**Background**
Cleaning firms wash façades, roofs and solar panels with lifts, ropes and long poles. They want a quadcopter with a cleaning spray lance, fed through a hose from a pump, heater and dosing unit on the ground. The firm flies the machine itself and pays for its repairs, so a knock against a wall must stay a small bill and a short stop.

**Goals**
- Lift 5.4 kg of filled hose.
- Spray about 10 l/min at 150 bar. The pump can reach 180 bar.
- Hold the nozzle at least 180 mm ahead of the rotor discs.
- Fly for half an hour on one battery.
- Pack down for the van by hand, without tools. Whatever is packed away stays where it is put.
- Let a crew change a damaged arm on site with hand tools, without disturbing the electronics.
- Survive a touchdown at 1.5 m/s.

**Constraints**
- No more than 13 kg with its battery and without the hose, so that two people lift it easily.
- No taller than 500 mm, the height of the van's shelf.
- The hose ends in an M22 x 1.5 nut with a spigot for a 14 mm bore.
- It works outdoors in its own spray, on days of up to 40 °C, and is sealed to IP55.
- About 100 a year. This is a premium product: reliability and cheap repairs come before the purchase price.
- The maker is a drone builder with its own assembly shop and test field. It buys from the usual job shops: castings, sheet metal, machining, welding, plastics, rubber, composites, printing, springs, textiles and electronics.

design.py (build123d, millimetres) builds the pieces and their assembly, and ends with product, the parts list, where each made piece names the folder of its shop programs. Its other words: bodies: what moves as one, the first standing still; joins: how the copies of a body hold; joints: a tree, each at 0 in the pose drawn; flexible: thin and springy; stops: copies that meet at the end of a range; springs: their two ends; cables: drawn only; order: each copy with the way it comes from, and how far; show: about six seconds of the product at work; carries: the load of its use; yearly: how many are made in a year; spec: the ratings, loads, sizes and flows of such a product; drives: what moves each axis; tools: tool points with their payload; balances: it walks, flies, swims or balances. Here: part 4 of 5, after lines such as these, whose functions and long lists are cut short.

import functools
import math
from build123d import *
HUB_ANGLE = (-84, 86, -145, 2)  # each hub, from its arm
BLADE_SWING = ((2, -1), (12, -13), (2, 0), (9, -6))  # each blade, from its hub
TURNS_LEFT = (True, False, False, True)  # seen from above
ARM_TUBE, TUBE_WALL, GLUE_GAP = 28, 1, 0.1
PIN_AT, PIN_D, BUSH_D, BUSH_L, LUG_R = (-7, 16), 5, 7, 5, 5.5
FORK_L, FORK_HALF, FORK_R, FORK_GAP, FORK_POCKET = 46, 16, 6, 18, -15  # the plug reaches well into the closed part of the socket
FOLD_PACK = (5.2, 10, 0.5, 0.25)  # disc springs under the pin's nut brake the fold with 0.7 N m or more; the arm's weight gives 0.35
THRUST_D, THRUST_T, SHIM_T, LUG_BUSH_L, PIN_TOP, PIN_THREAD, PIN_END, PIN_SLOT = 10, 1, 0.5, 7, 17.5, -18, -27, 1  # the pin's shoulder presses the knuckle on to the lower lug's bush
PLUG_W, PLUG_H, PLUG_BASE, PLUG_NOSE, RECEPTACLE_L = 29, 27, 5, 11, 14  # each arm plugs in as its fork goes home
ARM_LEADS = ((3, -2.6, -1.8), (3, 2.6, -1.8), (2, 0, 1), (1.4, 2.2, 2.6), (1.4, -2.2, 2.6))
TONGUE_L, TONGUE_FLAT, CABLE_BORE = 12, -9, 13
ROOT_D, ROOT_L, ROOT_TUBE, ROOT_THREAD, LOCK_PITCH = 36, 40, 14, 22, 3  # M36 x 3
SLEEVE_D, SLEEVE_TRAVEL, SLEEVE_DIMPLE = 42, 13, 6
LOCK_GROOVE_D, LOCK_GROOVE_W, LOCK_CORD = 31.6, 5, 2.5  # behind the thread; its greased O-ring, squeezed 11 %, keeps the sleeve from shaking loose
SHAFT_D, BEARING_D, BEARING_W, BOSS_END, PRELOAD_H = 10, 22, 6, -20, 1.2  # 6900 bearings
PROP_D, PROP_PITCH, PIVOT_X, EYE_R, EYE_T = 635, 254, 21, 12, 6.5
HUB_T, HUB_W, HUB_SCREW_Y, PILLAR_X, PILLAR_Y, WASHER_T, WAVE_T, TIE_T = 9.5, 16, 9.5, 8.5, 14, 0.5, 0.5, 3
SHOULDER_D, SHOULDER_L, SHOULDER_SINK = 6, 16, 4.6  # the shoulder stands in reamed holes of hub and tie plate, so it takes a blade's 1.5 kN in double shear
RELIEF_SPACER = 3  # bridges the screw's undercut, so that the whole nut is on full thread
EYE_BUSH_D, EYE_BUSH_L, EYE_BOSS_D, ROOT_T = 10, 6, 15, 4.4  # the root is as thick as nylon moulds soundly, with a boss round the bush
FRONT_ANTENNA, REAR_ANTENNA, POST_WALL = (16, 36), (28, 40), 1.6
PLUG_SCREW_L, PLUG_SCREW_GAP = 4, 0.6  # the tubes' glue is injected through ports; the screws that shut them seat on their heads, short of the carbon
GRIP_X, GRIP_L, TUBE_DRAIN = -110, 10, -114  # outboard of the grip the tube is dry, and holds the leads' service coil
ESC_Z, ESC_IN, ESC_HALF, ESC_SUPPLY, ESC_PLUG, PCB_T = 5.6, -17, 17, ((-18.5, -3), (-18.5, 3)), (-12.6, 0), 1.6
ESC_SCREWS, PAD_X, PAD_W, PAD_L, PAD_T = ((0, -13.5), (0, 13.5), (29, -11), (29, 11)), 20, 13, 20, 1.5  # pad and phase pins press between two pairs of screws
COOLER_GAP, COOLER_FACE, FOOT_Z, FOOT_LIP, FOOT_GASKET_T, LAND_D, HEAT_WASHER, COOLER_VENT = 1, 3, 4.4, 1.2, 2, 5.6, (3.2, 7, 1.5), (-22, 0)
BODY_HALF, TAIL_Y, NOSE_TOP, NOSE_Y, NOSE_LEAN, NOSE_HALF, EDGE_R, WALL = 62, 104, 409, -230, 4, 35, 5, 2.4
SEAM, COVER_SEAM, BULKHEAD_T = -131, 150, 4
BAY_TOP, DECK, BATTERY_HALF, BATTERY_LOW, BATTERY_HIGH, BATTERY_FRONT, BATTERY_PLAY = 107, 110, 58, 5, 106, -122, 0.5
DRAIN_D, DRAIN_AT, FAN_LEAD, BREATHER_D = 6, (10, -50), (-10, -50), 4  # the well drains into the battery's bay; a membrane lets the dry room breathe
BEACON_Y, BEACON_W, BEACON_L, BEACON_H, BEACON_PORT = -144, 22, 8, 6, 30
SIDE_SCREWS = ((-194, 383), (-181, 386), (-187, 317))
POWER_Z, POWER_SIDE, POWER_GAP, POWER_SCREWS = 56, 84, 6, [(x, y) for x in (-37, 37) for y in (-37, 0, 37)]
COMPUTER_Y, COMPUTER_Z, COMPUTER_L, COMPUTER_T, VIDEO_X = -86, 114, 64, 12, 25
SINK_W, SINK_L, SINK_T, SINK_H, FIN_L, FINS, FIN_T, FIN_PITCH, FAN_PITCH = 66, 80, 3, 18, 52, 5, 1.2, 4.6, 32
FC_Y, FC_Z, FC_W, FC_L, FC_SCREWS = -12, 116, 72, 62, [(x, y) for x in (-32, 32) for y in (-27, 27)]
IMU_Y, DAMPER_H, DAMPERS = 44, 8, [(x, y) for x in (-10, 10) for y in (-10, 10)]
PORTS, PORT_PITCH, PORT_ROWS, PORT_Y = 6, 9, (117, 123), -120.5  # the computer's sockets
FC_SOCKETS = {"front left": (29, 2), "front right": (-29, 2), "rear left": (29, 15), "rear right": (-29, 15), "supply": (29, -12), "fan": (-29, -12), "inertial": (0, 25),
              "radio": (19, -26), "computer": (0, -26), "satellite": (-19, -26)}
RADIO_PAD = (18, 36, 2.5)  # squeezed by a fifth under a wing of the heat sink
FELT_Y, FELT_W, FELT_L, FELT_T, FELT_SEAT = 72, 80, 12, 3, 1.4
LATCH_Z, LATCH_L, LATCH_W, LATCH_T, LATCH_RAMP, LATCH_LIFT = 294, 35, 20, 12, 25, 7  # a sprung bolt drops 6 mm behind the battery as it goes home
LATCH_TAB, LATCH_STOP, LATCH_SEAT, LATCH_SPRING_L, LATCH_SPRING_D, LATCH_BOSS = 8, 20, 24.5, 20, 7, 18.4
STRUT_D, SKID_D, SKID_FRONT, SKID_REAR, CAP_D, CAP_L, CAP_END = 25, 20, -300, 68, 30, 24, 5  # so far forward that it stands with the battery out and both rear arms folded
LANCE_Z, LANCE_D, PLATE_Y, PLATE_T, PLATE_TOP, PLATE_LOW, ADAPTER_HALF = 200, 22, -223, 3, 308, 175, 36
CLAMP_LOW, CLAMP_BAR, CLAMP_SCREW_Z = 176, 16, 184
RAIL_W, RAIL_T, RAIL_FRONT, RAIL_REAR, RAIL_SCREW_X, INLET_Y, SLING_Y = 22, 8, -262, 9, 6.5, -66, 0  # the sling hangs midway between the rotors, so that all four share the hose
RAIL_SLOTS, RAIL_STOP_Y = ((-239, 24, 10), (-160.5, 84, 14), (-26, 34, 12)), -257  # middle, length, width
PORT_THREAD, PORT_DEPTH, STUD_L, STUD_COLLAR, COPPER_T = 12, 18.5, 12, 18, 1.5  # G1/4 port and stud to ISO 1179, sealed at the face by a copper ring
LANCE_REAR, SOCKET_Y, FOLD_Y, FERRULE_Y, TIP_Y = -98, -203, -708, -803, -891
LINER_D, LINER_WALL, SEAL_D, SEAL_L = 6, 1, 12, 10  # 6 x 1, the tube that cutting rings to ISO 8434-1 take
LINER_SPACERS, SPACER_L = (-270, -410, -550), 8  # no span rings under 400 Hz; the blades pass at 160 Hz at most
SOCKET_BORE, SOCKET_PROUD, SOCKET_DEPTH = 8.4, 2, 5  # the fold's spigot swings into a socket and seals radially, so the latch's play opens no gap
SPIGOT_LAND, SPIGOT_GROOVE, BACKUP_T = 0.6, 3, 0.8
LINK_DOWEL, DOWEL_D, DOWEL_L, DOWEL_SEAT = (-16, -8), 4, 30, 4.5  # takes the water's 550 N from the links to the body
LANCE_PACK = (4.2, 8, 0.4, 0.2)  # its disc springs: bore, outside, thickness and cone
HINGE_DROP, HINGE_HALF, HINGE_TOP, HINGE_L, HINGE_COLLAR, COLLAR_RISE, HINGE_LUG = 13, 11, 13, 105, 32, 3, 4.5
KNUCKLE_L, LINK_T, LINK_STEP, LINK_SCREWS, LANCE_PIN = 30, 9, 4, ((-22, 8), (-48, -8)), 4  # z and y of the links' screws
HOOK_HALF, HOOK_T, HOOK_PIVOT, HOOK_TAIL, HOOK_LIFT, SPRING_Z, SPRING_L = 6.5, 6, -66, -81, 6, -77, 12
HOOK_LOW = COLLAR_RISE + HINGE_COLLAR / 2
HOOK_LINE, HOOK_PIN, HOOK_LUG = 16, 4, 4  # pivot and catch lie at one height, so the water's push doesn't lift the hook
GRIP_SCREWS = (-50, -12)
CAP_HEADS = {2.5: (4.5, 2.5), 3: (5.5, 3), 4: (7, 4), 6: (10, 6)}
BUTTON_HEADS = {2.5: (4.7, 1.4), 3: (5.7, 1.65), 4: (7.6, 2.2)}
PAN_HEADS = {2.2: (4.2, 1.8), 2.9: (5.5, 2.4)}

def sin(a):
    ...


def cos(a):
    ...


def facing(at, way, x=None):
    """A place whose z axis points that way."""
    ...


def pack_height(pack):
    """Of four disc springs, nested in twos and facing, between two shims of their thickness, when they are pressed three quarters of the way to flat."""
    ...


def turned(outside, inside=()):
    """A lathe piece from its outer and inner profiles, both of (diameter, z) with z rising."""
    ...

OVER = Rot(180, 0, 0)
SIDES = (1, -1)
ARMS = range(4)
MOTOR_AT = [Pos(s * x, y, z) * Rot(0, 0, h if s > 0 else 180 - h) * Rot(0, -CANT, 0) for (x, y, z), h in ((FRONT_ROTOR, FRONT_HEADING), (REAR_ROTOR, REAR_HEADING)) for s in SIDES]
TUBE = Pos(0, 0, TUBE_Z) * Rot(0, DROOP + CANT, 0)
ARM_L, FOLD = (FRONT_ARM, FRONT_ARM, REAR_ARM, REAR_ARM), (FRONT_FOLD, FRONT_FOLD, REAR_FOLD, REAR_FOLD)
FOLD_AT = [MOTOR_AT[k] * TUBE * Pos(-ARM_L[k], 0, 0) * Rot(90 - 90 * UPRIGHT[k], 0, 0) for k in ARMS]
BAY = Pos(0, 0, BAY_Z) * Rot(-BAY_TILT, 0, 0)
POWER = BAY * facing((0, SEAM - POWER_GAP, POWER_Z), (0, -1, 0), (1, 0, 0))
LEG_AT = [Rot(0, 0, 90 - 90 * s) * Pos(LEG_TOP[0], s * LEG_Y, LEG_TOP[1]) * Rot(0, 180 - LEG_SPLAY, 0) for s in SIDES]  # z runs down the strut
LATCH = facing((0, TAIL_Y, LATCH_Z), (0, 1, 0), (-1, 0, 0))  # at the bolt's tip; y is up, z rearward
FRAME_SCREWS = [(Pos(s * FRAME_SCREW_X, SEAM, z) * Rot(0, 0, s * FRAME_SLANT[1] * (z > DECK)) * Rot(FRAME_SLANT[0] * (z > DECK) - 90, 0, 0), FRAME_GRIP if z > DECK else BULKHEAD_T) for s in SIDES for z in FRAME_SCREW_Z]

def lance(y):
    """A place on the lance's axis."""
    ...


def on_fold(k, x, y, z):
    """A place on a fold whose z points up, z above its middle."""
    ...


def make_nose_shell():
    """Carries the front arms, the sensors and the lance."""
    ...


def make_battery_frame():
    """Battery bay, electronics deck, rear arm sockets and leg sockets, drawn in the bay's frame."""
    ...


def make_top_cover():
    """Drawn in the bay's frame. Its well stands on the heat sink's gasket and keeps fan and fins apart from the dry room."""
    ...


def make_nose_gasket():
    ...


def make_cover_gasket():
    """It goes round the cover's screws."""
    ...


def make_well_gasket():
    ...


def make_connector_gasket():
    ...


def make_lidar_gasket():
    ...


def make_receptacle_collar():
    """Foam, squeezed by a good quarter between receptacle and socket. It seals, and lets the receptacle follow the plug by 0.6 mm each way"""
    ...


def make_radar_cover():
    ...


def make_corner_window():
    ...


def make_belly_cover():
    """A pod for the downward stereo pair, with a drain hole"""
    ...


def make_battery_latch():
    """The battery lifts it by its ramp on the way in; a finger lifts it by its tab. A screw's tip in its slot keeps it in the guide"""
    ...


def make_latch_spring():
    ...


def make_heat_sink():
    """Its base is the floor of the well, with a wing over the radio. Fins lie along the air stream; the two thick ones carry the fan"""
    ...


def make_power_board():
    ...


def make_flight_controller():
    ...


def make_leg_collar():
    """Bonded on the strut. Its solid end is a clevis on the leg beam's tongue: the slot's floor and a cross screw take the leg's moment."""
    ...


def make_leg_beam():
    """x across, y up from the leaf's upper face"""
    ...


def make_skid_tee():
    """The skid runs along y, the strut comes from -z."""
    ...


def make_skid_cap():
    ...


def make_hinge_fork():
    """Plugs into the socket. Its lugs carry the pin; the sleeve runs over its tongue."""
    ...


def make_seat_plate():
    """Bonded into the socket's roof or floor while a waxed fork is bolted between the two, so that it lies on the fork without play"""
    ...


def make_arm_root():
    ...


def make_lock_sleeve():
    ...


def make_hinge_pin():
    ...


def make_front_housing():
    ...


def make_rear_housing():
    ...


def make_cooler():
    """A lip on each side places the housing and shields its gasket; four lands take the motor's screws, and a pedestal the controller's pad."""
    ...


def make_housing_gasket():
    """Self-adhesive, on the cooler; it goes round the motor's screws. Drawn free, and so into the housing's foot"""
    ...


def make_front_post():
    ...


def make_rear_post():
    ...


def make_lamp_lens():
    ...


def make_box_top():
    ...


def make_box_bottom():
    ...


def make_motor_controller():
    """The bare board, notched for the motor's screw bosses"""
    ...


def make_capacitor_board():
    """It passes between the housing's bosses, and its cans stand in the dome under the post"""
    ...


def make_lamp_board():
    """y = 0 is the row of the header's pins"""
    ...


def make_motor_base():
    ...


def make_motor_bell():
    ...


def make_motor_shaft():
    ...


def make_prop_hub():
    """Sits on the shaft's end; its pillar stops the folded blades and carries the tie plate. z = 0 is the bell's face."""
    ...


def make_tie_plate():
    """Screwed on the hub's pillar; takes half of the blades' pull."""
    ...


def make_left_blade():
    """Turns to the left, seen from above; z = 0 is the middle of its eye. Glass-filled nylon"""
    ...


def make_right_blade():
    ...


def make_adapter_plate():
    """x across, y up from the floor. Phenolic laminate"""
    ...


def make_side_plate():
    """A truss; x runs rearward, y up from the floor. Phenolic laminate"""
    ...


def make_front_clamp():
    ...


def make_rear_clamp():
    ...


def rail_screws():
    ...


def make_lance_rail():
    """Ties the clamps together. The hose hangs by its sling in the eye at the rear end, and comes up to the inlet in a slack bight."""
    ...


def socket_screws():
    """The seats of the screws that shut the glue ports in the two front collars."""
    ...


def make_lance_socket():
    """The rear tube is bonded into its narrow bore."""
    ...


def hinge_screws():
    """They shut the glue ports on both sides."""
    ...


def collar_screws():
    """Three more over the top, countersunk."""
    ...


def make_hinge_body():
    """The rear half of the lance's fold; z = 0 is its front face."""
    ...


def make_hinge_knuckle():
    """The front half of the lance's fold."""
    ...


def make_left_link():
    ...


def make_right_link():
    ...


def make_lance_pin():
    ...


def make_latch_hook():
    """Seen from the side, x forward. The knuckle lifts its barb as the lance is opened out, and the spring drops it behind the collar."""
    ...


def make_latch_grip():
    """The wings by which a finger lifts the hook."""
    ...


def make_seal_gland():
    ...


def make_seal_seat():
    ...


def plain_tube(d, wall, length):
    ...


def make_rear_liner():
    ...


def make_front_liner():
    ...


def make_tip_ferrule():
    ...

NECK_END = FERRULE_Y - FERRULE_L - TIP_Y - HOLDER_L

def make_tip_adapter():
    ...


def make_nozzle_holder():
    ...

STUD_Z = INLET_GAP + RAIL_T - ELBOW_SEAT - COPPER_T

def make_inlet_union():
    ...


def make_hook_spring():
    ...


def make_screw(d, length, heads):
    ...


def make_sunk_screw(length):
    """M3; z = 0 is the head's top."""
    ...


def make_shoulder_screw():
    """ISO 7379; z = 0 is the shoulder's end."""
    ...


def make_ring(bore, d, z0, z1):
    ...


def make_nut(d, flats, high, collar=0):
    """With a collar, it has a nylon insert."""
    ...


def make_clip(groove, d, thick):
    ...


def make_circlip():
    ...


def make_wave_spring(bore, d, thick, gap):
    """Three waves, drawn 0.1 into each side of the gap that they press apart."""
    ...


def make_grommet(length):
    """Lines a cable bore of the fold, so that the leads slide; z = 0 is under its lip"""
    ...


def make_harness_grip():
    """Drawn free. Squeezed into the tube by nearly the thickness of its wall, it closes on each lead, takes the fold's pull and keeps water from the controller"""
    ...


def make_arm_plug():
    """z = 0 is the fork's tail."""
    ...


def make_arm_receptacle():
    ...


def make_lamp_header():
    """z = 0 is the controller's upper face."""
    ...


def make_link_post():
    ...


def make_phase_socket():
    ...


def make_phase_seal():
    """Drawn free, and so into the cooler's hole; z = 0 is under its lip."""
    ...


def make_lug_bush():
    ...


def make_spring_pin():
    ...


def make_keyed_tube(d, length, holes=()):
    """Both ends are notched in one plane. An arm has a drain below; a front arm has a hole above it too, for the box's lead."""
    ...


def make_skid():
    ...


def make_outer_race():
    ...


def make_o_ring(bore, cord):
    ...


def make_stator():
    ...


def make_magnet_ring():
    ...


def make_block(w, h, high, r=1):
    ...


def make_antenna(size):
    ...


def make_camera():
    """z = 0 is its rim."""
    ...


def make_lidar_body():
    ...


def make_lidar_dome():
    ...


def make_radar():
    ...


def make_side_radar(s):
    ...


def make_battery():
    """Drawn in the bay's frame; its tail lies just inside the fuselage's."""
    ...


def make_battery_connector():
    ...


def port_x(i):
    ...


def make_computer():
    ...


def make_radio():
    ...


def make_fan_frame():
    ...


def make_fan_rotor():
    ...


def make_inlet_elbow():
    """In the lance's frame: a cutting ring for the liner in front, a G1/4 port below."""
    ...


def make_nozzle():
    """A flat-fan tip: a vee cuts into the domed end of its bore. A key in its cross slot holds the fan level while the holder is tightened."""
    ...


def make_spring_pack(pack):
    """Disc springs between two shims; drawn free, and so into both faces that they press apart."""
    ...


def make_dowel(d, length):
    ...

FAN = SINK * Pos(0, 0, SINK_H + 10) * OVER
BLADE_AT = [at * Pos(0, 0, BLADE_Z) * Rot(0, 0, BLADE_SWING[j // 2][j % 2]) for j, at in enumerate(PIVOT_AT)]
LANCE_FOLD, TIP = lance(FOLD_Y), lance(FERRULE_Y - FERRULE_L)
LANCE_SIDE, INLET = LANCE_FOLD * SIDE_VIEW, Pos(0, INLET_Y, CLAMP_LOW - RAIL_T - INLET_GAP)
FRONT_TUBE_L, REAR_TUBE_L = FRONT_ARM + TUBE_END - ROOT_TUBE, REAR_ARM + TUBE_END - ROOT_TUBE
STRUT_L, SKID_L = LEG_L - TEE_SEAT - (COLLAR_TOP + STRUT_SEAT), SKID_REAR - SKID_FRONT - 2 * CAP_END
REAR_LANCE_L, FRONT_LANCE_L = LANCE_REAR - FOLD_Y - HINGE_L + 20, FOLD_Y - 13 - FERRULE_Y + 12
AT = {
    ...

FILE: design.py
    "Rail screw": [Pos(x, y, CLAMP_LOW - RAIL_T) * OVER for x, y in rail_screws()],
    "Rail end screw": [Pos(0, RAIL_STOP_Y, CLAMP_LOW)],
    # Lance
    "Lance socket": [lance(SOCKET_Y)],
    "Socket screw": [lance(SOCKET_Y) * at for at in socket_screws()],
    "Rear lance tube": [lance(LANCE_REAR)],
    "Rear liner": [lance(INLET_Y - 8)],
    "Liner spacer": [lance(y) for y in LINER_SPACERS],
    "Inlet elbow": [lance(INLET_Y)],
    "Inlet union": [INLET],
    "Inlet washer": [INLET],
    "Inlet seal": [INLET * Pos(0, 0, STUD_Z)],
    "O-ring": [LANCE_FOLD * Pos(0, 0, (SPIGOT_GROOVE + BACKUP_T) / 2 + SPIGOT_LAND), TIP * Pos(0, 0, 4), TIP * Pos(0, 0, NECK_END + 9.425)],
    "Back-up ring": [LANCE_FOLD * Pos(0, 0, SPIGOT_LAND)],
    "Hinge body": [LANCE_FOLD],
    "Hinge screw": [LANCE_FOLD * at for at in hinge_screws()],
    "Hinge collar screw": [LANCE_FOLD * at for at in collar_screws()],
    "Seal gland": [LANCE_FOLD],
    "Left link": [LANCE_SIDE * Pos(0, 0, -HINGE_HALF)],
    "Right link": [LANCE_SIDE * Pos(0, 0, HINGE_HALF)],
    "Link dowel": [LANCE_SIDE * Pos(*LINK_DOWEL, -DOWEL_L / 2)],
    "Link front screw": [LANCE_SIDE * Pos(*LINK_SCREWS[0]) * turn * Pos(0, 0, HINGE_HALF + LINK_T) for turn in (OVER, Location())],
    "Link rear screw": [LANCE_SIDE * Pos(*LINK_SCREWS[1]) * turn * Pos(0, 0, HINGE_HALF + LINK_STEP) for turn in (OVER, Location())],
    "Lance pin": [LANCE_SIDE * Pos(0, -HINGE_DROP, -HINGE_HALF - LINK_T)],
    "Lance washer": [LANCE_SIDE * Pos(0, -HINGE_DROP, HINGE_HALF - pack_height(LANCE_PACK))],
    "Lance clip": [LANCE_SIDE * Pos(0, -HINGE_DROP, HINGE_HALF + LINK_T + 0.15) * Rot(0, 0, 90)],
    "Latch hook": [LANCE_SIDE],
    "Latch grip": [LANCE_FOLD],
    "Grip screw": [LANCE_FOLD * facing((0, HINGE_TOP + 3.5, z), (0, -1, 0)) for z in GRIP_SCREWS],
    "Hook pin": [LANCE_SIDE * Pos(HOOK_PIVOT, HOOK_LINE, -10)],
    "Hook spring": [LANCE_FOLD * facing((0, HOOK_LOW - SPRING_L, SPRING_Z), (0, 1, 0))],
    "Hinge knuckle": [LANCE_FOLD],
    "Seal seat": [LANCE_FOLD],
    "Front liner": [LANCE_FOLD * Pos(0, 0, SOCKET_DEPTH + 1)],
    "Front lance tube": [LANCE_FOLD * Pos(0, 0, 13)],
    "Tip ferrule": [lance(FERRULE_Y)],
    "Tip adapter": [TIP],
    "Nozzle": [TIP * Pos(0, 0, NECK_END + 10)],
    "Nozzle holder": [TIP * Pos(0, 0, NECK_END)],
}


def placed(piece, places):
    return [at * piece for at in places]


if __name__ == "__main__":
    assembly = Compound(children=[
        *placed(make_nose_shell(), AT["Nose shell"]),  # Nose shell
        *placed(make_battery_frame(), AT["Battery frame"]),  # Battery frame
        *placed(make_top_cover(), AT["Top cover"]),  # Top cover
        *placed(make_nose_gasket(), AT["Nose gasket"]),  # Nose gasket
        *placed(make_cover_gasket(), AT["Cover gasket"]),  # Cover gasket
        *placed(make_well_gasket(), AT["Well gasket"]),  # Well gasket
        *placed(make_connector_gasket(), AT["Connector gasket"]),  # Connector gasket
        *placed(make_lidar_gasket(), AT["Lidar gasket"]),  # Lidar gasket
        *placed(turned([(12, 0), (12, 0.5)]), AT["Breather"]),  # Breather
        *placed(make_radar_cover(), AT["Radar cover"]),  # Radar cover
        *placed(make_corner_window(), AT["Corner window"]),  # Corner window
        *placed(make_belly_cover(), AT["Belly cover"]),  # Belly cover
        *placed(make_screw(2.2, 6.5, PAN_HEADS), AT["Belly screw"]),  # Belly screw
        *placed(make_ring(4, 5, -6, 0), AT["Frame insert"]),  # Frame insert
        *placed(make_screw(4, 12, BUTTON_HEADS), AT["Frame screw"]),  # Frame screw
        *placed(make_screw(2.9, 13, PAN_HEADS), AT["Cover screw"]),  # Cover screw
        *placed(make_lidar_body(), AT["Lidar body"]),  # Lidar body
        *placed(make_lidar_dome(), AT["Lidar dome"]),  # Lidar dome
        *placed(make_screw(2.5, 8, CAP_HEADS), AT["Lidar screw"]),  # Lidar screw
        *placed(make_camera(), AT["Camera"]),  # Camera
        *placed(make_block(BEACON_W, BEACON_L, BEACON_H, 3), AT["Beacon"]),  # Beacon
        *placed(make_radar(), AT["Front radar"]),  # Front radar
        *placed(make_screw(2.2, 6.5, PAN_HEADS), AT["Radar screw"]),  # Radar screw
        *placed(make_side_radar(1), AT["Left radar"]),  # Left radar
        *placed(make_side_radar(-1), AT["Right radar"]),  # Right radar
        *placed(make_screw(2.5, 6, BUTTON_HEADS), AT["Cheek screw"]),  # Cheek screw
        *placed(make_power_board(), AT["Power board"]),  # Power board
        *placed(make_battery_connector(), AT["Battery connector"]),  # Battery connector
        *placed(make_screw(2.9, 9.5, PAN_HEADS), AT["Power board screw"]),  # Power board screw
        *placed(make_computer(), AT["Computer"]),  # Computer
        *placed(make_heat_sink(), AT["Heat sink"]),  # Heat sink
        *placed(make_ring(3, 4, -5, 0), AT["Deck insert"]),  # Deck insert
        *placed(make_screw(3, 20, CAP_HEADS), AT["Sink screw"]),  # Sink screw
        *placed(make_ring(DRAIN_D - 2, DRAIN_D, 0, COMPUTER_Z + COMPUTER_T + SINK_T - BAY_TOP), AT["Drain tube"]),  # Drain tube
        *placed(make_ring(2, 3.7, 0, SINK_T), AT["Fan grommet"]),  # Fan grommet
        *placed(make_fan_frame(), AT["Fan frame"]),  # Fan frame
        *placed(make_fan_rotor(), AT["Fan rotor"]),  # Fan rotor
        *placed(make_screw(3, 16, BUTTON_HEADS), AT["Fan screw"]),  # Fan screw
        *placed(make_flight_controller(), AT["Flight controller"]),  # Flight controller
        *placed(make_screw(2.2, 6.5, PAN_HEADS), AT["Controller screw"]),  # Controller screw
        *placed(turned([(6, 0), (6, DAMPER_H)]), AT["Damper"]),  # Damper
        *placed(make_block(28, 28, 12), AT["Inertial module"]),  # Inertial module
        *placed(make_radio(), AT["Radio"]),  # Radio
        *placed(make_block(*RADIO_PAD), AT["Radio pad"]),  # Radio pad
        *placed(make_radio(), AT["Satellite receiver"]),  # Satellite receiver
        *placed(make_screw(2.2, 6.5, PAN_HEADS), AT["Radio screw"]),  # Radio screw
        *placed(make_battery(), AT["Battery"]),  # Battery
        *placed(make_block(FELT_W, FELT_L, FELT_T), AT["Battery felt"]),  # Battery felt
        *placed(make_battery_latch(), AT["Battery latch"]),  # Battery latch
        *placed(make_latch_spring(), AT["Latch spring"]),  # Latch spring
        *placed(make_screw(2.9, 9.5, PAN_HEADS), AT["Latch screw"]),  # Latch screw
        *placed(make_leg_collar(), AT["Leg collar"]),  # Leg collar
        *placed(make_leg_beam(), AT["Leg beam"]),  # Leg beam
        *placed(make_screw(6, 25, CAP_HEADS), AT["Beam screw"]),  # Beam screw
        *placed(make_ring(4, 5, -6, 0), AT["Leg insert"]),  # Leg insert
        *placed(make_ring(4.3, 9, 0, 0.8), AT["Leg washer"]),  # Leg washer
        *placed(make_screw(4, 30, BUTTON_HEADS), AT["Leg screw"]),  # Leg screw
        *placed(make_keyed_tube(STRUT_D, STRUT_L), AT["Strut"]),  # Strut
        *placed(make_spring_pin(), AT["Strut key"]),  # Strut key
        *placed(make_skid_tee(), AT["Skid tee"]),  # Skid tee
        *placed(make_skid(), AT["Skid"]),  # Skid
        *placed(make_spring_pin(), AT["Skid pin"]),  # Skid pin
        *placed(make_skid_cap(), AT["Skid cap"]),  # Skid cap
        *placed(make_hinge_fork(), AT["Hinge fork"]),  # Hinge fork
        *placed(make_seat_plate(), AT["Seat plate"]),  # Seat plate
        *placed(make_screw(3, 40, CAP_HEADS), AT["Fork bolt"]),  # Fork bolt
        *placed(make_nut(3, 5.5, 2.4, 1.6), AT["Fork nut"]),  # Fork nut
        *placed(make_hinge_pin(), AT["Hinge pin"]),  # Hinge pin
        *placed(make_nut(5, 8, 4.7, 1.5), AT["Hinge nut"]),  # Hinge nut
        *placed(make_ring(PIN_D + 0.05, THRUST_D, 0, SHIM_T), AT["Hinge shim"]),  # Hinge shim
        *placed(make_lug_bush(), AT["Lug bush"]),  # Lug bush
        *placed(make_arm_root(), AT["Arm root"]),  # Arm root
        *placed(make_ring(PIN_D, BUSH_D, -BUSH_L, 0), AT["Hinge bush"]),  # Hinge bush
        *placed(make_spring_pack(FOLD_PACK), AT["Fold spring"]),  # Fold spring
        *placed(make_spring_pin(), AT["Root key"]),  # Root key
        *placed(make_arm_plug(), AT["Arm plug"]),  # Arm plug
        *placed(make_arm_receptacle(), AT["Arm receptacle"]),  # Arm receptacle
        *placed(make_receptacle_collar(), AT["Receptacle collar"]),  # Receptacle collar
        *placed(make_grommet(-FORK_POCKET), AT["Fork grommet"]),  # Fork grommet
        *placed(make_grommet(ROOT_TUBE), AT["Root grommet"]),  # Root grommet
        *placed(make_harness_grip(), AT["Harness grip"]),  # Harness grip
        *placed(make_o_ring(LOCK_GROOVE_D - 0.1, LOCK_CORD), AT["Lock ring"]),  # Lock ring
        *placed(make_lock_sleeve(), AT["Lock sleeve"]),  # Lock sleeve
        *placed(make_keyed_tube(ARM_TUBE, FRONT_TUBE_L, SIDES), AT["Front arm tube"]),  # Front arm tube
        *placed(make_keyed_tube(ARM_TUBE, REAR_TUBE_L, [-1]), AT["Rear arm tube"]),  # Rear arm tube
        *placed(make_front_housing(), AT["Front housing"]),  # Front housing
        *placed(make_rear_housing(), AT["Rear housing"]),  # Rear housing
        *placed(make_front_post(), AT["Front post"]),  # Front post
        *placed(make_rear_post(), AT["Rear post"]),  # Rear post
        *placed(make_antenna(FRONT_ANTENNA), AT["Front antenna"]),  # Front antenna
        *placed(make_antenna(REAR_ANTENNA), AT["Rear antenna"]),  # Rear antenna
        *placed(make_lamp_lens(), AT["Lamp lens"]),  # Lamp lens
        *placed(make_ring(3, 4, -5, 0), AT["Clamp insert"]),  # Clamp insert
        *placed(make_screw(3, 16, BUTTON_HEADS), AT["Clamp screw"]),  # Clamp screw
        *placed(make_ring(3, 4, -3, 0), AT["Collar insert"]),  # Collar insert
        *placed(make_screw(3, PLUG_SCREW_L, BUTTON_HEADS), AT["Collar screw"]),  # Collar screw
        *placed(make_box_top(), AT["Box top"]),  # Box top
        *placed(make_box_bottom(), AT["Box bottom"]),  # Box bottom
        *placed(make_block(36, 20, 3), AT["Box antenna"]),  # Box antenna
        *placed(make_screw(2.2, 9.5, PAN_HEADS), AT["Box screw"]),  # Box screw
        *placed(make_motor_controller(), AT["Motor controller"]),  # Motor controller
        *placed(make_phase_socket(), AT["Phase socket"]),  # Phase socket
        *placed(make_link_post(), AT["Link post"]),  # Link post
        *placed(make_capacitor_board(), AT["Capacitor board"]),  # Capacitor board
        *placed(make_lamp_header(), AT["Lamp header"]),  # Lamp header
        *placed(make_lamp_board(), AT["Lamp board"]),  # Lamp board
        *placed(make_screw(2.2, 6.5, PAN_HEADS), AT["Driver screw"]),  # Driver screw
        *placed(make_block(PAD_W, PAD_L, PAD_T, 3), AT["Thermal pad"]),  # Thermal pad
        *placed(make_cooler(), AT["Cooler"]),  # Cooler
        *placed(make_housing_gasket(), AT["Housing gasket"]),  # Housing gasket
        *placed(turned([(12, 0), (12, 0.5)]), AT["Housing vent"]),  # Housing vent
        *placed(make_phase_seal(), AT["Phase seal"]),  # Phase seal
        *placed(make_ring(*HEAT_WASHER[:2], 0, HEAT_WASHER[2]), AT["Heat washer"]),  # Heat washer
        *placed(make_ring(3, 4, -5, 0), AT["Motor insert"]),  # Motor insert
        *placed(make_screw(3, 14, CAP_HEADS), AT["Motor screw"]),  # Motor screw
        *placed(make_motor_base(), AT["Motor base"]),  # Motor base
        *placed(make_stator(), AT["Stator"]),  # Stator
        *placed(make_wave_spring(17.8, 21.6, 0.3, PRELOAD_H), AT["Preload washer"]),  # Preload washer
        *placed(make_outer_race(), AT["Outer race"]),  # Outer race
        *placed(make_ring(SHAFT_D, 13.8, 0, BEARING_W), AT["Inner race"]),  # Inner race
        *placed(make_motor_bell(), AT["Motor bell"]),  # Motor bell
        *placed(make_magnet_ring(), AT["Magnet ring"]),  # Magnet ring
        *placed(make_motor_shaft(), AT["Motor shaft"]),  # Motor shaft
        *placed(make_circlip(), AT["Circlip"]),  # Circlip
        *placed(make_prop_hub(), AT["Prop hub"]),  # Prop hub
        *placed(make_screw(3, 25, CAP_HEADS), AT["Hub screw"]),  # Hub screw
        *placed(make_right_blade(), AT["Right blade"]),  # Right blade
        *placed(make_left_blade(), AT["Left blade"]),  # Left blade
        *placed(make_ring(SHOULDER_D + 0.03, EYE_BUSH_D, 0, EYE_BUSH_L), AT["Blade bush"]),  # Blade bush
        *placed(make_ring(SHOULDER_D + 0.2, HUB_W, 0, WASHER_T), AT["Blade washer"]),  # Blade washer
        *placed(make_wave_spring(7, 12, 0.2, WAVE_T), AT["Blade spring"]),  # Blade spring
        *placed(make_tie_plate(), AT["Tie plate"]),  # Tie plate
        *placed(make_shoulder_screw(), AT["Blade screw"]),  # Blade screw
        *placed(make_ring(5.1, 9, 0, RELIEF_SPACER), AT["Blade spacer"]),  # Blade spacer
        *placed(make_nut(5, 8, 5.1), AT["Blade nut"]),  # Blade nut
        *placed(make_adapter_plate(), AT["Adapter plate"]),  # Adapter plate
        *placed(make_side_plate(), AT["Side plate"]),  # Side plate
        *placed(make_ring(4, 5, -6, 0), AT["Nose insert"]),  # Nose insert
        *placed(make_screw(4, 10, BUTTON_HEADS), AT["Nose bolt"]),  # Nose bolt
        *placed(make_screw(2.2, 9.5, PAN_HEADS), AT["Plate top screw"]),  # Plate top screw
        *placed(make_ring(3, 4, -5, 0), AT["Lug insert"]),  # Lug insert
        *placed(make_screw(3, 8, BUTTON_HEADS), AT["Lug screw"]),  # Lug screw
        *placed(make_screw(3, 8, BUTTON_HEADS), AT["Adapter screw"]),  # Adapter screw
        *placed(make_front_clamp(), AT["Front clamp"]),  # Front clamp
        *placed(make_rear_clamp(), AT["Rear clamp"]),  # Rear clamp
        *placed(make_screw(3, 14, CAP_HEADS), AT["Pinch screw"]),  # Pinch screw
        *placed(make_lance_rail(), AT["Lance rail"]),  # Lance rail
        *placed(make_screw(3, 14, CAP_HEADS), AT["Rail screw"]),  # Rail screw
        *placed(make_screw(3, 6, BUTTON_HEADS), AT["Rail end screw"]),  # Rail end screw
        *placed(make_lance_socket(), AT["Lance socket"]),  # Lance socket
        *placed(make_screw(3, PLUG_SCREW_L, BUTTON_HEADS), AT["Socket screw"]),  # Socket screw
        *placed(plain_tube(LANCE_D, TUBE_WALL, REAR_LANCE_L), AT["Rear lance tube"]),  # Rear lance tube

        *placed(make_rear_liner(), AT["Rear liner"]),  # Rear liner
        *placed(make_ring(LINER_D - 0.3, LANCE_D - 2 * TUBE_WALL + 0.4, 0, SPACER_L), AT["Liner spacer"]),  # Liner spacer
        *placed(make_inlet_elbow(), AT["Inlet elbow"]),  # Inlet elbow
        *placed(make_inlet_union(), AT["Inlet union"]),  # Inlet union
        *placed(make_ring(STUD_COLLAR + 0.4, 28, 0, 3), AT["Inlet washer"]),  # Inlet washer
        *placed(make_ring(14.2, STUD_COLLAR, 0, COPPER_T), AT["Inlet seal"]),  # Inlet seal
        *placed(make_o_ring(LINER_D, 1.5), AT["O-ring"]),  # O-ring
        *placed(make_ring(LINER_D + 0.04, SOCKET_BORE - 0.06, 0, BACKUP_T), AT["Back-up ring"]),  # Back-up ring
        *placed(make_hinge_body(), AT["Hinge body"]),  # Hinge body
        *placed(make_screw(3, PLUG_SCREW_L, BUTTON_HEADS), AT["Hinge screw"]),  # Hinge screw
        *placed(make_sunk_screw(6), AT["Hinge collar screw"]),  # Hinge collar screw
        *placed(make_seal_gland(), AT["Seal gland"]),  # Seal gland
        *placed(make_left_link(), AT["Left link"]),  # Left link
        *placed(make_right_link(), AT["Right link"]),  # Right link
        *placed(make_dowel(DOWEL_D, DOWEL_L), AT["Link dowel"]),  # Link dowel
        *placed(make_screw(4, 16, BUTTON_HEADS), AT["Link front screw"]),  # Link front screw
        *placed(make_screw(4, 12, BUTTON_HEADS), AT["Link rear screw"]),  # Link rear screw
        *placed(make_lance_pin(), AT["Lance pin"]),  # Lance pin
        *placed(make_spring_pack(LANCE_PACK), AT["Lance washer"]),  # Lance washer
        *placed(make_clip(3.2, 7, 0.6), AT["Lance clip"]),  # Lance clip
        *placed(make_latch_hook(), AT["Latch hook"]),  # Latch hook
        *placed(make_latch_grip(), AT["Latch grip"]),  # Latch grip
        *placed(make_screw(2.5, 8, BUTTON_HEADS), AT["Grip screw"]),  # Grip screw
        *placed(make_dowel(HOOK_PIN, 20), AT["Hook pin"]),  # Hook pin
        *placed(make_hook_spring(), AT["Hook spring"]),  # Hook spring
        *placed(make_hinge_knuckle(), AT["Hinge knuckle"]),  # Hinge knuckle
        *placed(make_seal_seat(), AT["Seal seat"]),  # Seal seat
        *placed(make_front_liner(), AT["Front liner"]),  # Front liner
        *placed(plain_tube(LANCE_D, TUBE_WALL, FRONT_LANCE_L), AT["Front lance tube"]),  # Front lance tube
        *placed(make_tip_ferrule(), AT["Tip ferrule"]),  # Tip ferrule
        *placed(make_tip_adapter(), AT["Tip adapter"]),  # Tip adapter
        *placed(make_nozzle(), AT["Nozzle"]),  # Nozzle
        *placed(make_nozzle_holder(), AT["Nozzle holder"]),  # Nozzle holder
    ])

# ---------------------------------------------------------------- The product
GREY, DARK, CARBON = "#55575b paint", "#2c2d30 paint", "#26272a plastic"
GREY_ANODISED, BLACK_ANODISED = "#55575b anodised aluminium", "#1f2022 anodised aluminium"
LIDAR, FAN_NAME = "360 degree dome lidar, sealed, 24 V 6.5 W", "axial fan 40 x 40 x 10, potted, IP68, 12 V 1 W, 11 m3/h"
MOTOR_KIT = "frameless brushless outrunner motor 7213, 24 slots, 28 magnets, varnished, class H, 125 KV, 0.115 ohm, 48 V 35 A"
BLACK_A2 = {"material": "stainless steel 304", "finish": "#2a2b2d stainless steel"}
WAVE_SPRING = {"bought": "wave spring washer 12 x 7 x 0.2, free height 0.9, 25 N at 0.5", "material": "stainless spring steel 301", "finish": "stainless steel", "grams": 0.11, "flexible": True}
SPRING_PIN = {"bought": "slotted spring pin ISO 8752, 2 x 16, stainless", "material": "stainless spring steel 301", "finish": "stainless steel", "grams": 0.24}
ARM_CONNECTOR = "blind-mate hybrid {}, keyed, IP67: two 40 A, four signal and two coaxial contacts"
VENT = {"bought": "self-adhesive vent 12 x 0.5, membrane on a polyester carrier, IP67", "material": "PET", "finish": "white plastic", "grams": 0.1}
G14_PITCH, COARSE = 25.4 / 19, {2.5: 0.45, 3: 0.5, 4: 0.7}
ARM_NAMES = ("front left", "front right", "rear left", "rear right")
BLADE_STOP = math.degrees(math.atan2(PILLAR_Y, PILLAR_X - PIVOT_X) - math.asin(EYE_R / math.hypot(PILLAR_Y, PIVOT_X - PILLAR_X)))


def point(at, x=0, y=0, z=0):
    return list((at * Pos(x, y, z)).position)


def way(at, x=0, y=0, z=0):
    return list(((at * Pos(x, y, z)).position - at.position).normalized())


def thread(male, d, pitch, at, z0, z1):
    return {"male": male, "d": d, "pitch": pitch, "from": point(at, z=z0), "to": point(at, z=z1)}


def tapped(d, at, depth):
    return thread(False, d, COARSE[d], at, 0, -depth)


def carbon_tube(d, length, work=""):
    return {"bought": f"carbon fibre tube {d} x {d - 2 * TUBE_WALL} x {length:.0f}{work}", "material": "carbon fibre", "finish": CARBON, "grams": round(math.pi * (d - TUBE_WALL) * TUBE_WALL * length * 0.00155)}


def grommet(length):
    return {"bought": f"flanged nylon cable bush for a {CABLE_BORE} mm hole, {length} long", "material": "PA6", "finish": "black plastic", "grams": 0.8}


def spring_pack(pack, newtons, grams):
    bore, d, thick, _ = pack
    return {"bought": f"pack of four disc springs DIN 2093 A {d} x {bore} x {thick}, nested in twos between hardened shims, {newtons} N, stainless", "material": "stainless spring steel 301", "finish": "stainless steel", "grams": grams, "flexible": True}


def thermal_pad(w, h, thick):
    return {"bought": f"self-adhesive soft silicone thermal gap pad {w} x {h} x {thick}, 3 W/mK", "material": "silicone", "finish": "pink rubber", "grams": round(w * h * thick * 0.0025, 1)}


def side_radar(s):
    return {"bought": "60 GHz side radar module, 5 V 1 W", "material": "ABS", "finish": "black plastic", "grams": 14, "threads": [tapped(2.5, Pos(s * (y + 178), z, -WALL), 6) for y, z in SIDE_SCREWS]}


def every(*pieces):
    return [f"{piece}-{i + 1}" for piece in pieces for i in range(len(AT[piece]))]


def on_arm(k, *pieces):
    """Arm k's share of the copies of these pieces."""
    names = []
    for piece in pieces:
        piece = piece.replace("*", "Front" if k < 2 else "Rear")
        arms = 2 if piece.split()[0] in ("Front", "Rear", "Box") else 4
        each = len(AT[piece]) // arms
        names += every(piece)[k % arms * each:(k % arms + 1) * each] if k < 2 or not piece.startswith("Box") else []
    return names


def place_of(copy):
    piece, _, number = copy.rpartition("-")
    return AT[piece][int(number) - 1]


def fit(copies, travel, x=0, y=0, z=0):
    """One step for each copy, which comes from that way in its own frame; from its +z if none is given."""
    return [{"put": [c], "from": way(place_of(c), x, y, z or (not x and not y)), "travel": travel} for c in copies]


def start(copies):
    return [{"put": copies}]


def group(name, steps, toward, travel):
    return [{"group": name, "steps": steps}, {"put": ["@" + name], "from": toward, "travel": travel}]


def pairs(copies, host, how):
    return [[c, host, how] for c in copies]


BLADES = [f"{'Left' if TURNS_LEFT[j // 2] else 'Right'} blade-{j % 2 + 1 + 2 * (j // 4)}" for j in range(8)]
bodies, joints, stops, joins, drives = {"fuselage": ["Battery frame-1"]}, [], [], [], []
for k, name in enumerate(ARM_NAMES):
    one = lambda piece: on_arm(k, piece)[0]
    arm, sleeve, rotor, housing, tube = f"{name} arm", f"{name} sleeve", f"{name} rotor", one("* housing"), one("* arm tube")
    shell = "Nose shell-1" if k < 2 else "Battery frame-1"
    bodies[arm] = on_arm(k, "Arm root", "Hinge bush", "Root key", "Root grommet", "Harness grip", "Lock ring", "* arm tube", "* housing", "* post", "* antenna", "Lamp lens", "Clamp insert", "Clamp screw", "Collar insert", "Collar screw", "Box top", "Box bottom", "Box antenna", "Box screw",
                         "Motor controller", "Phase socket", "Link post", "Capacitor board", "Lamp header", "Lamp board", "Driver screw", "Thermal pad", "Cooler", "Housing gasket", "Housing vent", "Phase seal", "Heat washer",
                         "Motor insert", "Motor screw", "Motor base", "Stator", "Preload washer", "Outer race")
    bodies[sleeve] = on_arm(k, "Lock sleeve")
    bodies[rotor] = on_arm(k, "Motor bell", "Magnet ring", "Motor shaft", "Inner race", "Circlip", "Prop hub", "Hub screw", "Blade washer", "Blade spring", "Tie plate", "Blade screw", "Blade spacer", "Blade nut")
    joints += [
        {"name": f"{name} fold", "type": "hinge", "on": "fuselage", "moves": arm, "at": point(FOLD_AT[k], *PIN_AT), "axis": way(FOLD_AT[k], z=1), "range": [0, FOLD[k]], "holds_by": [one("Lug bush"), one("Arm root")]},
        {"name": f"{name} lock", "type": "screw", "on": arm, "moves": sleeve, "at": point(FOLD_AT[k]), "axis": way(FOLD_AT[k], x=1), "pitch": LOCK_PITCH, "range": [0, 360 * (ROOT_L - ROOT_THREAD + 1) / LOCK_PITCH], "comes_out": True,
         "holds_by": [one("Lock ring"), one("Lock sleeve")]},
        {"name": rotor, "type": "hinge", "on": arm, "moves": rotor, "at": point(MOTOR_AT[k]), "axis": way(MOTOR_AT[k], z=1)}]
    stops += [{"joint": f"{name} fold", "at": 0, "between": [one("Arm root"), one("Hinge fork")]}, {"joint": f"{name} fold", "at": FOLD[k], "between": [one("Arm root"), shell]},
              {"joint": f"{name} lock", "at": 0, "between": [one("Lock sleeve"), one("Hinge fork")]}]
    drives += [{"joint": rotor, "by": [one("Stator"), one("Magnet ring")], "rated": 1.85, "peak": 2.65, "speed": 4700 * 6}]  # direct drive: 0.076 N m an ampere at 24 and 35 A; 75 N take 4700 rpm, 34 A and 43.4 V when hot
    for b in (0, 1):
        blade, swing = f"{name} blade {b + 1}", BLADE_SWING[k][b]
        bodies[blade] = [BLADES[2 * k + b], on_arm(k, "Blade bush")[b]]
        joins += [[*bodies[blade][::-1], "press"]]
        joints += [{"name": blade, "type": "hinge", "on": rotor, "moves": blade, "at": point(BLADE_AT[2 * k + b]), "axis": way(MOTOR_AT[k], z=1), "range": [-BLADE_STOP - swing, BLADE_STOP - swing],
                    "holds_by": [on_arm(k, "Blade washer")[2 * b + 1], BLADES[2 * k + b]]}]
        stops += [{"joint": blade, "at": s * BLADE_STOP - swing, "between": [BLADES[2 * k + b], one("Prop hub")]} for s in SIDES]
    joins += [*pairs(on_arm(k, "Hinge bush", "Root key", "Root grommet"), one("Arm root"), "press"), *pairs(on_arm(k, "Fork grommet", "Lug bush"), one("Hinge fork"), "press"), [one("Harness grip"), tube, "press"],
              [one("Arm plug"), one("Hinge fork"), "glue"], [one("Arm receptacle"), one("Receptacle collar"), "glue"], *pairs(on_arm(k, "Receptacle collar", "Seat plate"), shell, "glue"),
              *pairs(on_arm(k, "Phase socket", "Link post", "Lamp header"), one("Motor controller"), "solder"), *pairs(on_arm(k, "Link post"), one("Capacitor board"), "solder"), [one("Lamp header"), one("Lamp board"), "solder"],
              *pairs(on_arm(k, "Thermal pad", "Housing gasket", "Housing vent", "Heat washer"), one("Cooler"), "glue"), *pairs(on_arm(k, "Phase seal"), one("Cooler"), "press"),
              [tube, one("Arm root"), "glue"], [tube, housing, "glue"], *pairs(on_arm(k, "* post", "* antenna", "Lamp lens"), housing, "glue"),
              *pairs(on_arm(k, "Clamp insert", "Collar insert", "Motor insert"), housing, "press"), [one("Stator"), one("Motor base"), "glue"], [on_arm(k, "Outer race")[1], one("Motor base"), "glue"],
              *pairs(on_arm(k, "Motor bell", "Inner race"), one("Motor shaft"), "press"), [one("Magnet ring"), one("Motor bell"), "glue"]]
    if k < 2:
        joins += [[one("Box antenna"), one("Box top"), "glue"], *pairs(on_arm(k, "Box top", "Box bottom"), tube, "clamp")]


def stowed(k):
    """The sleeve run back and both blades laid together: in front they point inward and clear the strut, at the rear they point outward until the front arms have passed."""
    turn = 90 * round((HUB_ANGLE[k] + 90) / 180) * 2 - 90 - HUB_ANGLE[k]
    inward = 1 if (HUB_ANGLE[k] + turn) % 360 == 90 else -1
    name = ARM_NAMES[k]
    return {f"{name} lock": 360 * SLEEVE_TRAVEL / LOCK_PITCH, f"{name} rotor": turn + (15 * SIDES[k] if k < 2 else 180), f"{name} blade 1": inward * 88 - BLADE_SWING[k][0], f"{name} blade 2": -inward * 88 - BLADE_SWING[k][1]}


# One side is folded after the other, its rear arm first. With both rear arms folded first the weight stays over the skids as well, with the battery out too
FOLD_ORDER = (2, 0, 3, 1)
for i, k in enumerate(FOLD_ORDER):
    after = {f"{ARM_NAMES[done]} fold": FOLD[done] for done in FOLD_ORDER[:i]}
    for arm in FOLD_ORDER[:2 if i < 2 else 4]:
        after.update(stowed(arm))
    next(j for j in joints if j["name"] == f"{ARM_NAMES[k]} fold")["after"] = after

bodies["lance tip"] = [*every("Hinge knuckle", "Seal seat", "Front liner", "Front lance tube", "Tip ferrule", "Tip adapter", "Nozzle", "Nozzle holder"), "O-ring-2", "O-ring-3"]
bodies["hook"], bodies["battery"], bodies["bolt"], bodies["fan"] = every("Latch hook", "Latch grip", "Grip screw"), ["Battery-1"], ["Battery latch-1"], ["Fan rotor-1"]
joints += [
    {"name": "lance fold", "type": "hinge", "on": "fuselage", "moves": "lance tip", "at": point(LANCE_FOLD, y=-HINGE_DROP), "axis": [1, 0, 0], "range": [0, 180], "after": {"lance latch": HOOK_LIFT},
     "holds_by": ["Lance washer-1", "Hinge knuckle-1"]},  # the disc springs brake it with 0.5 N m or more, twice the tip's weight; straight, the hook holds it
    {"name": "lance latch", "type": "hinge", "on": "fuselage", "moves": "hook", "at": point(LANCE_SIDE, HOOK_PIVOT, HOOK_LINE), "axis": [-1, 0, 0], "range": [0, HOOK_LIFT]},
    {"name": "battery latch", "type": "slide", "on": "fuselage", "moves": "bolt", "at": point(LATCH, y=LATCH_STOP, z=LATCH_T / 2), "axis": [0, 0, 1], "range": [0, LATCH_LIFT]},
    {"name": "battery slide", "type": "slide", "on": "fuselage", "moves": "battery", "at": point(BAY, z=POWER_Z), "axis": way(BAY, y=1), "range": [0, 240], "after": {"battery latch": LATCH_LIFT}, "comes_out": True,
     "holds_by": ["Battery latch-1", "Battery-1"]},
    {"name": "cooling fan", "type": "hinge", "on": "fuselage", "moves": "fan", "at": point(FAN), "axis": way(FAN, z=1)}]
stops += [{"joint": "lance fold", "at": at, "between": ["Hinge knuckle-1", "Hinge body-1"]} for at in (0, 180)] + [{"joint": "battery latch", "at": at, "between": ["Battery latch-1", stop]} for at, stop in ((0, "Latch screw-1"), (LATCH_LIFT, "Battery frame-1"))]
stops += [{"joint": "lance latch", "at": 0, "between": ["Latch hook-1", "Hinge knuckle-1"]}, {"joint": "lance latch", "at": HOOK_LIFT, "between": ["Latch hook-1", "Hinge body-1"]}, {"joint": "battery slide", "at": 0, "between": ["Battery-1", "Battery frame-1"]}]
joins += [
    *pairs(every("Frame insert", "Nose insert", "Lug insert"), "Nose shell-1", "press"), *pairs(every("Deck insert", "Leg insert"), "Battery frame-1", "press"),
    *pairs([*every("Radar cover", "Corner window", "Beacon"), *every("Camera")[:5]], "Nose shell-1", "glue"), *pairs(every("Camera")[5:], "Belly cover-1", "glue"), ["Battery connector-1", "Power board-1", "solder"],
    *pairs(every("Damper", "Battery felt", "Nose gasket", "Breather", "Drain tube"), "Battery frame-1", "glue"), *pairs(every("Damper"), "Inertial module-1", "glue"), *pairs(every("Well gasket", "Drain tube"), "Heat sink-1", "glue"),
    ["Fan grommet-1", "Heat sink-1", "press"], ["Radio pad-1", "Radio-1", "glue"], ["Cover gasket-1", "Top cover-1", "glue"], ["Connector gasket-1", "Battery connector-1", "glue"], ["Lidar gasket-1", "Lidar body-1", "glue"],
    *[[f"{a}-{i}", f"{b}-{i}", "glue"] for i in (1, 2) for a, b in (("Strut", "Leg collar"), ("Strut", "Skid tee"), ("Skid", "Skid tee"))], *[[cap, f"Skid-{i // 2 + 1}", "press"] for i, cap in enumerate(every("Skid cap"))],
    *[[f"{a}-{i}", f"{b}-{i}", "press"] for i in (1, 2) for a, b in (("Strut key", "Leg collar"), ("Skid pin", "Skid tee"))],
    ["Lance socket-1", "Front clamp-1", "clamp"], ["Rear lance tube-1", "Rear clamp-1", "clamp"], *pairs(every("Hinge body", "Lance socket"), "Rear lance tube-1", "glue"), *pairs(every("Hinge knuckle", "Tip ferrule"), "Front lance tube-1", "glue"),
    ["Seal gland-1", "Rear liner-1", "braze"], ["Seal seat-1", "Front liner-1", "braze"], ["Seal gland-1", "Hinge body-1", "glue"], ["Seal seat-1", "Hinge knuckle-1", "glue"], ["Inlet elbow-1", "Rear liner-1", "crimp"],
    *pairs(every("Hook pin", "Link dowel"), "Hinge body-1", "press"), *pairs(every("Liner spacer"), "Rear lance tube-1", "press")]


def arm_steps(k):
    mine, name, up, out = functools.partial(on_arm, k), ARM_NAMES[k], way(MOTOR_AT[k], z=1), way(FOLD_AT[k], x=1)
    down, (outer, inner) = way(MOTOR_AT[k], z=-1), (mine("Outer race"), mine("Inner race"))
    # Each bearing is pressed on by its inner ring while its outer ring is free, so no force passes through the balls
    rotor = [*start(mine("Motor bell")), *fit(mine("Motor shaft"), 15), {"put": [outer[1], inner[1]], "from": up, "travel": 28}, *fit(mine("Magnet ring"), 10)]
    motor = [*start(mine("Motor base")), *fit(mine("Stator"), 25, z=-1), *group(f"{name} bell", rotor, down, 40), *fit(mine("Preload washer"), 14), {"put": [outer[0], inner[0]], "from": up, "travel": 12},
             {"put": mine("Circlip"), "in_place": "opened"}]
    head = [*start(mine("* housing")), *fit(mine("Motor insert", "Clamp insert", "Collar insert", "Lamp lens", "* antenna"), 10), *fit(mine("* post"), 50)]
    controller = [*start(mine("Motor controller")), *fit(mine("Phase socket", "Link post", "Lamp header", "Lamp board", "Capacitor board"), 8)]
    cooler = [*start(mine("Cooler")), *fit(mine("Heat washer"), 5, z=-1), *fit(mine("Phase seal", "Housing vent", "Thermal pad", "Housing gasket"), 8)]
    fork = [*start(mine("Hinge fork")), {"put": mine("Lug bush"), "path": [list(LUG_BUSH_L * Vector(way(on_fold(k, 0, 0, 0), z=1))), list(15 * Vector(way(FOLD_AT[k], y=1)))]}, *fit(mine("Fork grommet"), 50), *fit(mine("Arm plug"), 10, z=-1)]
    box = [*fit(mine("Box bottom"), 25, z=-1), *group(f"{name} box", [*start(mine("Box top")), *fit(mine("Box antenna"), 25, z=-1)], way(MOTOR_AT[k] * TUBE, z=1), 25), *fit(mine("Box screw"), 30)] if k < 2 else []
    return [*start(mine("Arm root")), *fit(mine("Hinge bush", "Root grommet"), 45), *fit(mine("Root key"), 20, z=-1), {"put": mine("Lock ring"), "in_place": "opened"}, *fit(mine("* arm tube"), 35), *fit(mine("Harness grip"), 95),
            *fit(mine("Lock sleeve"), 360), *group(f"{name} head", head, out, 40), *fit(mine("Clamp screw", "Collar screw"), 20), *box,
            # The leads are soldered with the controller outside the housing, and coil back into the tube as it goes in
            *group(f"{name} controller", controller, down, 35), *fit(mine("Driver screw"), 15), *group(f"{name} cooler", cooler, down, 15), *group(f"{name} motor", motor, down, 20), *fit(mine("Motor screw"), 40),
            # The disc springs go on loose, from outside; the nut is then turned until the fold takes 0.8 N m
            *group(f"{name} fork", fork, way(FOLD_AT[k], x=-1), 25), {"put": mine("Hinge shim"), "from": way(FOLD_AT[k], y=1), "travel": 15}, *fit(mine("Hinge pin"), 50), *fit(mine("Fold spring", "Hinge nut"), 15)]


def socket_steps(k):
    """The receptacle in its collar, then the two plates, which go in at half height and are pushed out into their recesses."""
    mine, out, up = functools.partial(on_arm, k), Vector(way(FOLD_AT[k], x=1)), Vector(way(FOLD_AT[k], z=1))
    receptacle = group(f"{ARM_NAMES[k]} receptacle", [*start(mine("Arm receptacle")), *fit(mine("Receptacle collar"), 15)], list(out), 65)
    return [*receptacle, *[{"put": [plate], "path": [list(-10 * s * up), list(50 * out)]} for s, plate in zip(SIDES, mine("Seat plate"))]]


def propeller_steps(k):
    mine, down = functools.partial(on_arm, k), way(MOTOR_AT[k], z=-1)
    blades = [step for blade, bush in zip(BLADES[2 * k:], mine("Blade bush")) for step in group(f"bushed {blade}", [*start([blade]), *fit([bush], 10)], down, 30)]
    steps = [*start(mine("Prop hub")), *fit(mine("Blade screw"), 32), *fit(mine("Blade washer")[::2], 30, z=-1), *blades, *fit([*mine("Blade washer")[1::2], *mine("Blade spring", "Tie plate")], 20, z=-1), *fit(mine("Blade spacer", "Blade nut"), 12)]
    return [*group(f"{ARM_NAMES[k]} propeller", steps, down, 10), *fit(mine("Hub screw"), 30)]


def leg_steps(i):
    collar = group(f"collar {i}", [*start([f"Leg collar-{i}"]), *fit([f"Strut key-{i}"], 20, z=-1)], way(LEG_AT[i - 1], z=-1), 50)
    return [*start([f"Strut-{i}"]), *collar, *fit([f"Skid tee-{i}"], 45), *fit([f"Skid-{i}"], 200, z=-1), *fit([f"Skid pin-{i}"], 20), *fit(every("Skid cap")[2 * i - 2:2 * i], 25, z=-1)]


FORWARD, BACK, DOWN = [0, -1, 0], [0, 1, 0], [0, 0, -1]
nose_steps = [
    *start(["Nose shell-1"]), *fit(every("Frame insert", "Nose insert", "Lug insert"), 10), *socket_steps(0), *socket_steps(1), *fit([*every("Camera")[:5], "Beacon-1"], 20), *fit(every("Front radar", "Radar screw", "Radar cover", "Corner window"), 20),
    *[{"put": [radar], "path": [[-s * 27, 8, 0], [0, 0, -25], [0, 120, 0]]} for s, radar in zip(SIDES, every("Left radar", "Right radar"))], *fit(every("Cheek screw"), 10),
    {"group": "lidar", "steps": [*start(every("Lidar body", "Lidar dome")), *fit(["Lidar gasket-1"], 40)]}, {"put": ["@lidar"], "path": [[0, 0, -68], [0, 140, 0]]}, *fit(every("Lidar screw"), 15)]
tip_steps = [
    *start(["Hinge knuckle-1"]), *fit(["Front lance tube-1"], 25), *fit(["Tip ferrule-1"], 20), *group("front liner", [*start(["Front liner-1"]), *fit(["Seal seat-1"], 12, z=-1)], BACK, 135),
    *group("tip adapter", [*start(["Tip adapter-1"]), {"put": ["O-ring-2"], "in_place": "opened"}], FORWARD, 30), *fit(["O-ring-3", "Nozzle-1"], 10), *fit(["Nozzle holder-1"], 30)]
liner_steps = [*start(["Rear liner-1"]), *fit(["Seal gland-1"], 12), *[{"put": [ring], "in_place": "opened"} for ring in ("Back-up ring-1", "O-ring-1")]]
lance_steps = [
    *start(["Hinge body-1"]), *fit(["Link dowel-1"], 30), *fit(["Rear lance tube-1"], 25, z=-1), *fit(every("Hinge screw", "Hinge collar screw"), 12), *group("rear liner", liner_steps, FORWARD, 650),
    *[step for spacer, y in zip(every("Liner spacer")[::-1], LINER_SPACERS[::-1]) for step in fit([spacer], INLET_Y - y + 10, z=-1)],
    *fit(["Lance socket-1"], 260, z=-1), *fit(every("Socket screw"), 12), *fit(["Front clamp-1"], 160, z=-1), *fit(["Rear clamp-1"], 50, z=-1), *fit(every("Pinch screw"), 20), *fit(["Inlet elbow-1"], 25, z=-1),
    *group("rail", [*start(["Lance rail-1"]), *fit(["Rail end screw-1"], 10)], DOWN, 15), *fit(every("Rail screw"), 20), *group("inlet", [*start(["Inlet union-1"]), *fit(["Inlet washer-1", "Inlet seal-1"], 25)], DOWN, 30),
    *fit(["Left link-1"], 10, z=-1), *fit(["Link front screw-1", "Link rear screw-1"], 20), *group("lance tip", tip_steps, FORWARD, 25), *fit(["Lance pin-1"], 48, z=-1), *fit(["Lance washer-1"], 18),
    *fit(["Right link-1"], 16), *fit(["Link front screw-2", "Link rear screw-2"], 20), *fit(["Lance clip-1"], 10, x=-1),
    *fit(["Hook spring-1"], 16), *group("hook", [*start(["Latch hook-1"]), *fit(["Latch grip-1"], 8, y=-1), *fit(every("Grip screw"), 12)], [0, 0, 1], 15), *fit(["Hook pin-1"], 26)]
order = [
    *start(["Battery frame-1"]), *fit(every("Deck insert", "Leg insert", "Nose gasket", "Breather"), 10), *socket_steps(2), *socket_steps(3), {"put": ["Battery felt-1"], "path": [list(10 * Vector(way(BAY, z=-1))), [0, 50, -10]]},
    *group("belly", [*start(["Belly cover-1"]), *fit(every("Camera")[5:], 20)], way(BAY, z=-1), 20), *fit(every("Belly screw"), 30),
    *group("power", [*start(["Power board-1"]), *fit(["Battery connector-1"], 10), *fit(["Connector gasket-1"], 35)], way(POWER, z=1), 30), *fit(every("Power board screw"), 15),
    # The receptacles' leads are plugged into the power board while the nose stands 60 mm off it; after that an arm comes and goes without the fuselage being opened
    *group("nose", nose_steps, way(POWER, z=1), 60),
    *[step for screw, (_, grip) in zip(every("Frame screw"), FRAME_SCREWS) for step in fit([screw], 100 if grip > BULKHEAD_T else 250)],  # a straight driver: over the deck's rim, or on an extension bar from the tail
    *fit(every("Computer", "Flight controller", "Controller screw", "Damper", "Inertial module", "Radio", "Satellite receiver", "Radio screw", "Radio pad", "Drain tube", "Heat sink", "Sink screw", "Fan grommet", "Well gasket"), 50),
    {"put": every("Fan frame", "Fan rotor"), "from": way(BAY, z=1), "travel": 20}, *fit(every("Fan screw"), 30),
    *[step for k in ARMS for step in [*group(f"{ARM_NAMES[k]} arm", arm_steps(k), way(FOLD_AT[k], x=1), 65), *fit(on_arm(k, "Fork nut"), 8), *fit(on_arm(k, "Fork bolt"), 45)]],
    *group("cover", [*start(["Top cover-1"]), *fit(["Cover gasket-1"], 25, z=-1)], way(BAY, z=1), 30), *fit(every("Cover screw"), 30),
    *fit(["Leg beam-1"], 45, y=-1), *[step for i in (1, 2) for step in group(f"leg {i}", leg_steps(i), way(LEG_AT[i - 1], z=1), 40)], *fit(every("Beam screw", "Leg washer", "Leg screw"), 35),
    *fit(["Side plate-1", "Adapter plate-1"], 10), *fit(["Side plate-2"], 10, z=-1), *fit(every("Lug screw", "Nose bolt", "Plate top screw"), 12), *group("lance", lance_steps, DOWN, 55), *fit(every("Adapter screw"), 12),
    *[step for k in ARMS for step in propeller_steps(k)], *fit(["Battery-1"], 240, y=1),
    *group("bolt", [*start(["Battery latch-1"]), *fit(["Latch spring-1"], 15)], DOWN, 40), *fit(["Latch screw-1"], 12)]


def cable(d, colour, *corners):
    """A cable by its corners, each a body and a point; the corners are rounded to eight diameters, or as far as there is room."""
    at, through = [Vector(p) for _, p in corners], []
    runs = [b - a for a, b in zip(at, at[1:])]
    ways = [run.normalized() for run in runs]
    wanted = [0, *[8 * d * math.tan(math.radians(a.get_angle(b)) / 2) for a, b in zip(ways, ways[1:])], 0]
    room = [min(1, run.length / (a + b + 0.01)) for run, a, b in zip(runs, wanted, wanted[1:])]
    for i, (body, _) in enumerate(corners):
        back = wanted[i] * min(room[max(i - 1, 0):i + 1])
        for s, j in ((-1, i - 1), (1, i)):
            if 0 <= j < len(ways):
                here = at[i] + ways[j] * s * back
                if not through or (here - Vector(through[-1][1])).length > 0.5:
                    through.append([body, list(here), list(ways[j])])
    return {"d": d, "finish": f"{colour} rubber", "through": through}


def inside(*points):
    """Corners in the bay's frame."""
    return [("fuselage", point(BAY, *p)) for p in points]


def out_of(at, *depths):
    return [("fuselage", point(at, z=-depth)) for depth in depths]


def off_power_board(x, y, out):
    return [("fuselage", point(POWER, x, y, PCB_T + z)) for z in (0, out)]


def onto_controller(socket, high):
    x, y = FC_SOCKETS[socket]
    return inside((x, FC_Y + y, high), (x, FC_Y + y, FC_Z + PCB_T))


def into_controller(socket):
    """A side-entry socket on the front edge."""
    x, y = FC_SOCKETS[socket]
    return inside(*[(x, FC_Y + y - out, FC_Z + PCB_T + 1.2) for out in (12, 0)])


def into_computer(i, row, out):
    return inside(*[(port_x(i), PORT_Y - back, PORT_ROWS[row]) for back in (out, 0)])


def into_receptacle(k, y, z, behind):
    axis = MOTOR_AT[k] * TUBE * Pos(-ARM_L[k] - FORK_L - RECEPTACLE_L - 0.5, y, z)
    return [("fuselage", point(axis, -out)) for out in (behind, 0)]


def along_arm(k, j, *end):
    """From the plug through the fold, and in a loose spiral along the tube, which gives the 35 mm that folding takes and draws it back.
    Beyond the grip a second coil gives the 60 mm with which the controller comes out of its housing. The box's lead leaves the tube before the grip."""
    axis, arm, (_, y, z) = MOTOR_AT[k] * TUBE * Pos(-ARM_L[k], 0, 0), f"{ARM_NAMES[k]} arm", ARM_LEADS[j]
    grip, turn = ARM_L[k] + GRIP_X + GRIP_L, math.degrees(math.atan2(z, y))
    spiral = [(52 + 15 * i, y + 9.5 * cos(90 * i), z + 9.5 * sin(90 * i)) for i in range(11)]
    coil = [(grip + 8, y, z), *[(grip + 18 + 6.5 * i, 12.5 * cos(turn + 60 + 90 * i), 12.5 * sin(turn + 60 + 90 * i)) for i in range(8)]] if j < 4 else []
    ways = [(ROOT_TUBE, y, z), (35, y, z), *spiral, (222, y, z), *coil]
    return [*[("fuselage", point(axis, x, y, z)) for x in (PLUG_BASE - FORK_L, FORK_POCKET)], *[(arm, point(axis, *p)) for p in ways], *[(arm, point(MOTOR_AT[k], *p)) for p in end]]


def in_tube(x, y, z):
    return point(TUBE, x, y, z)
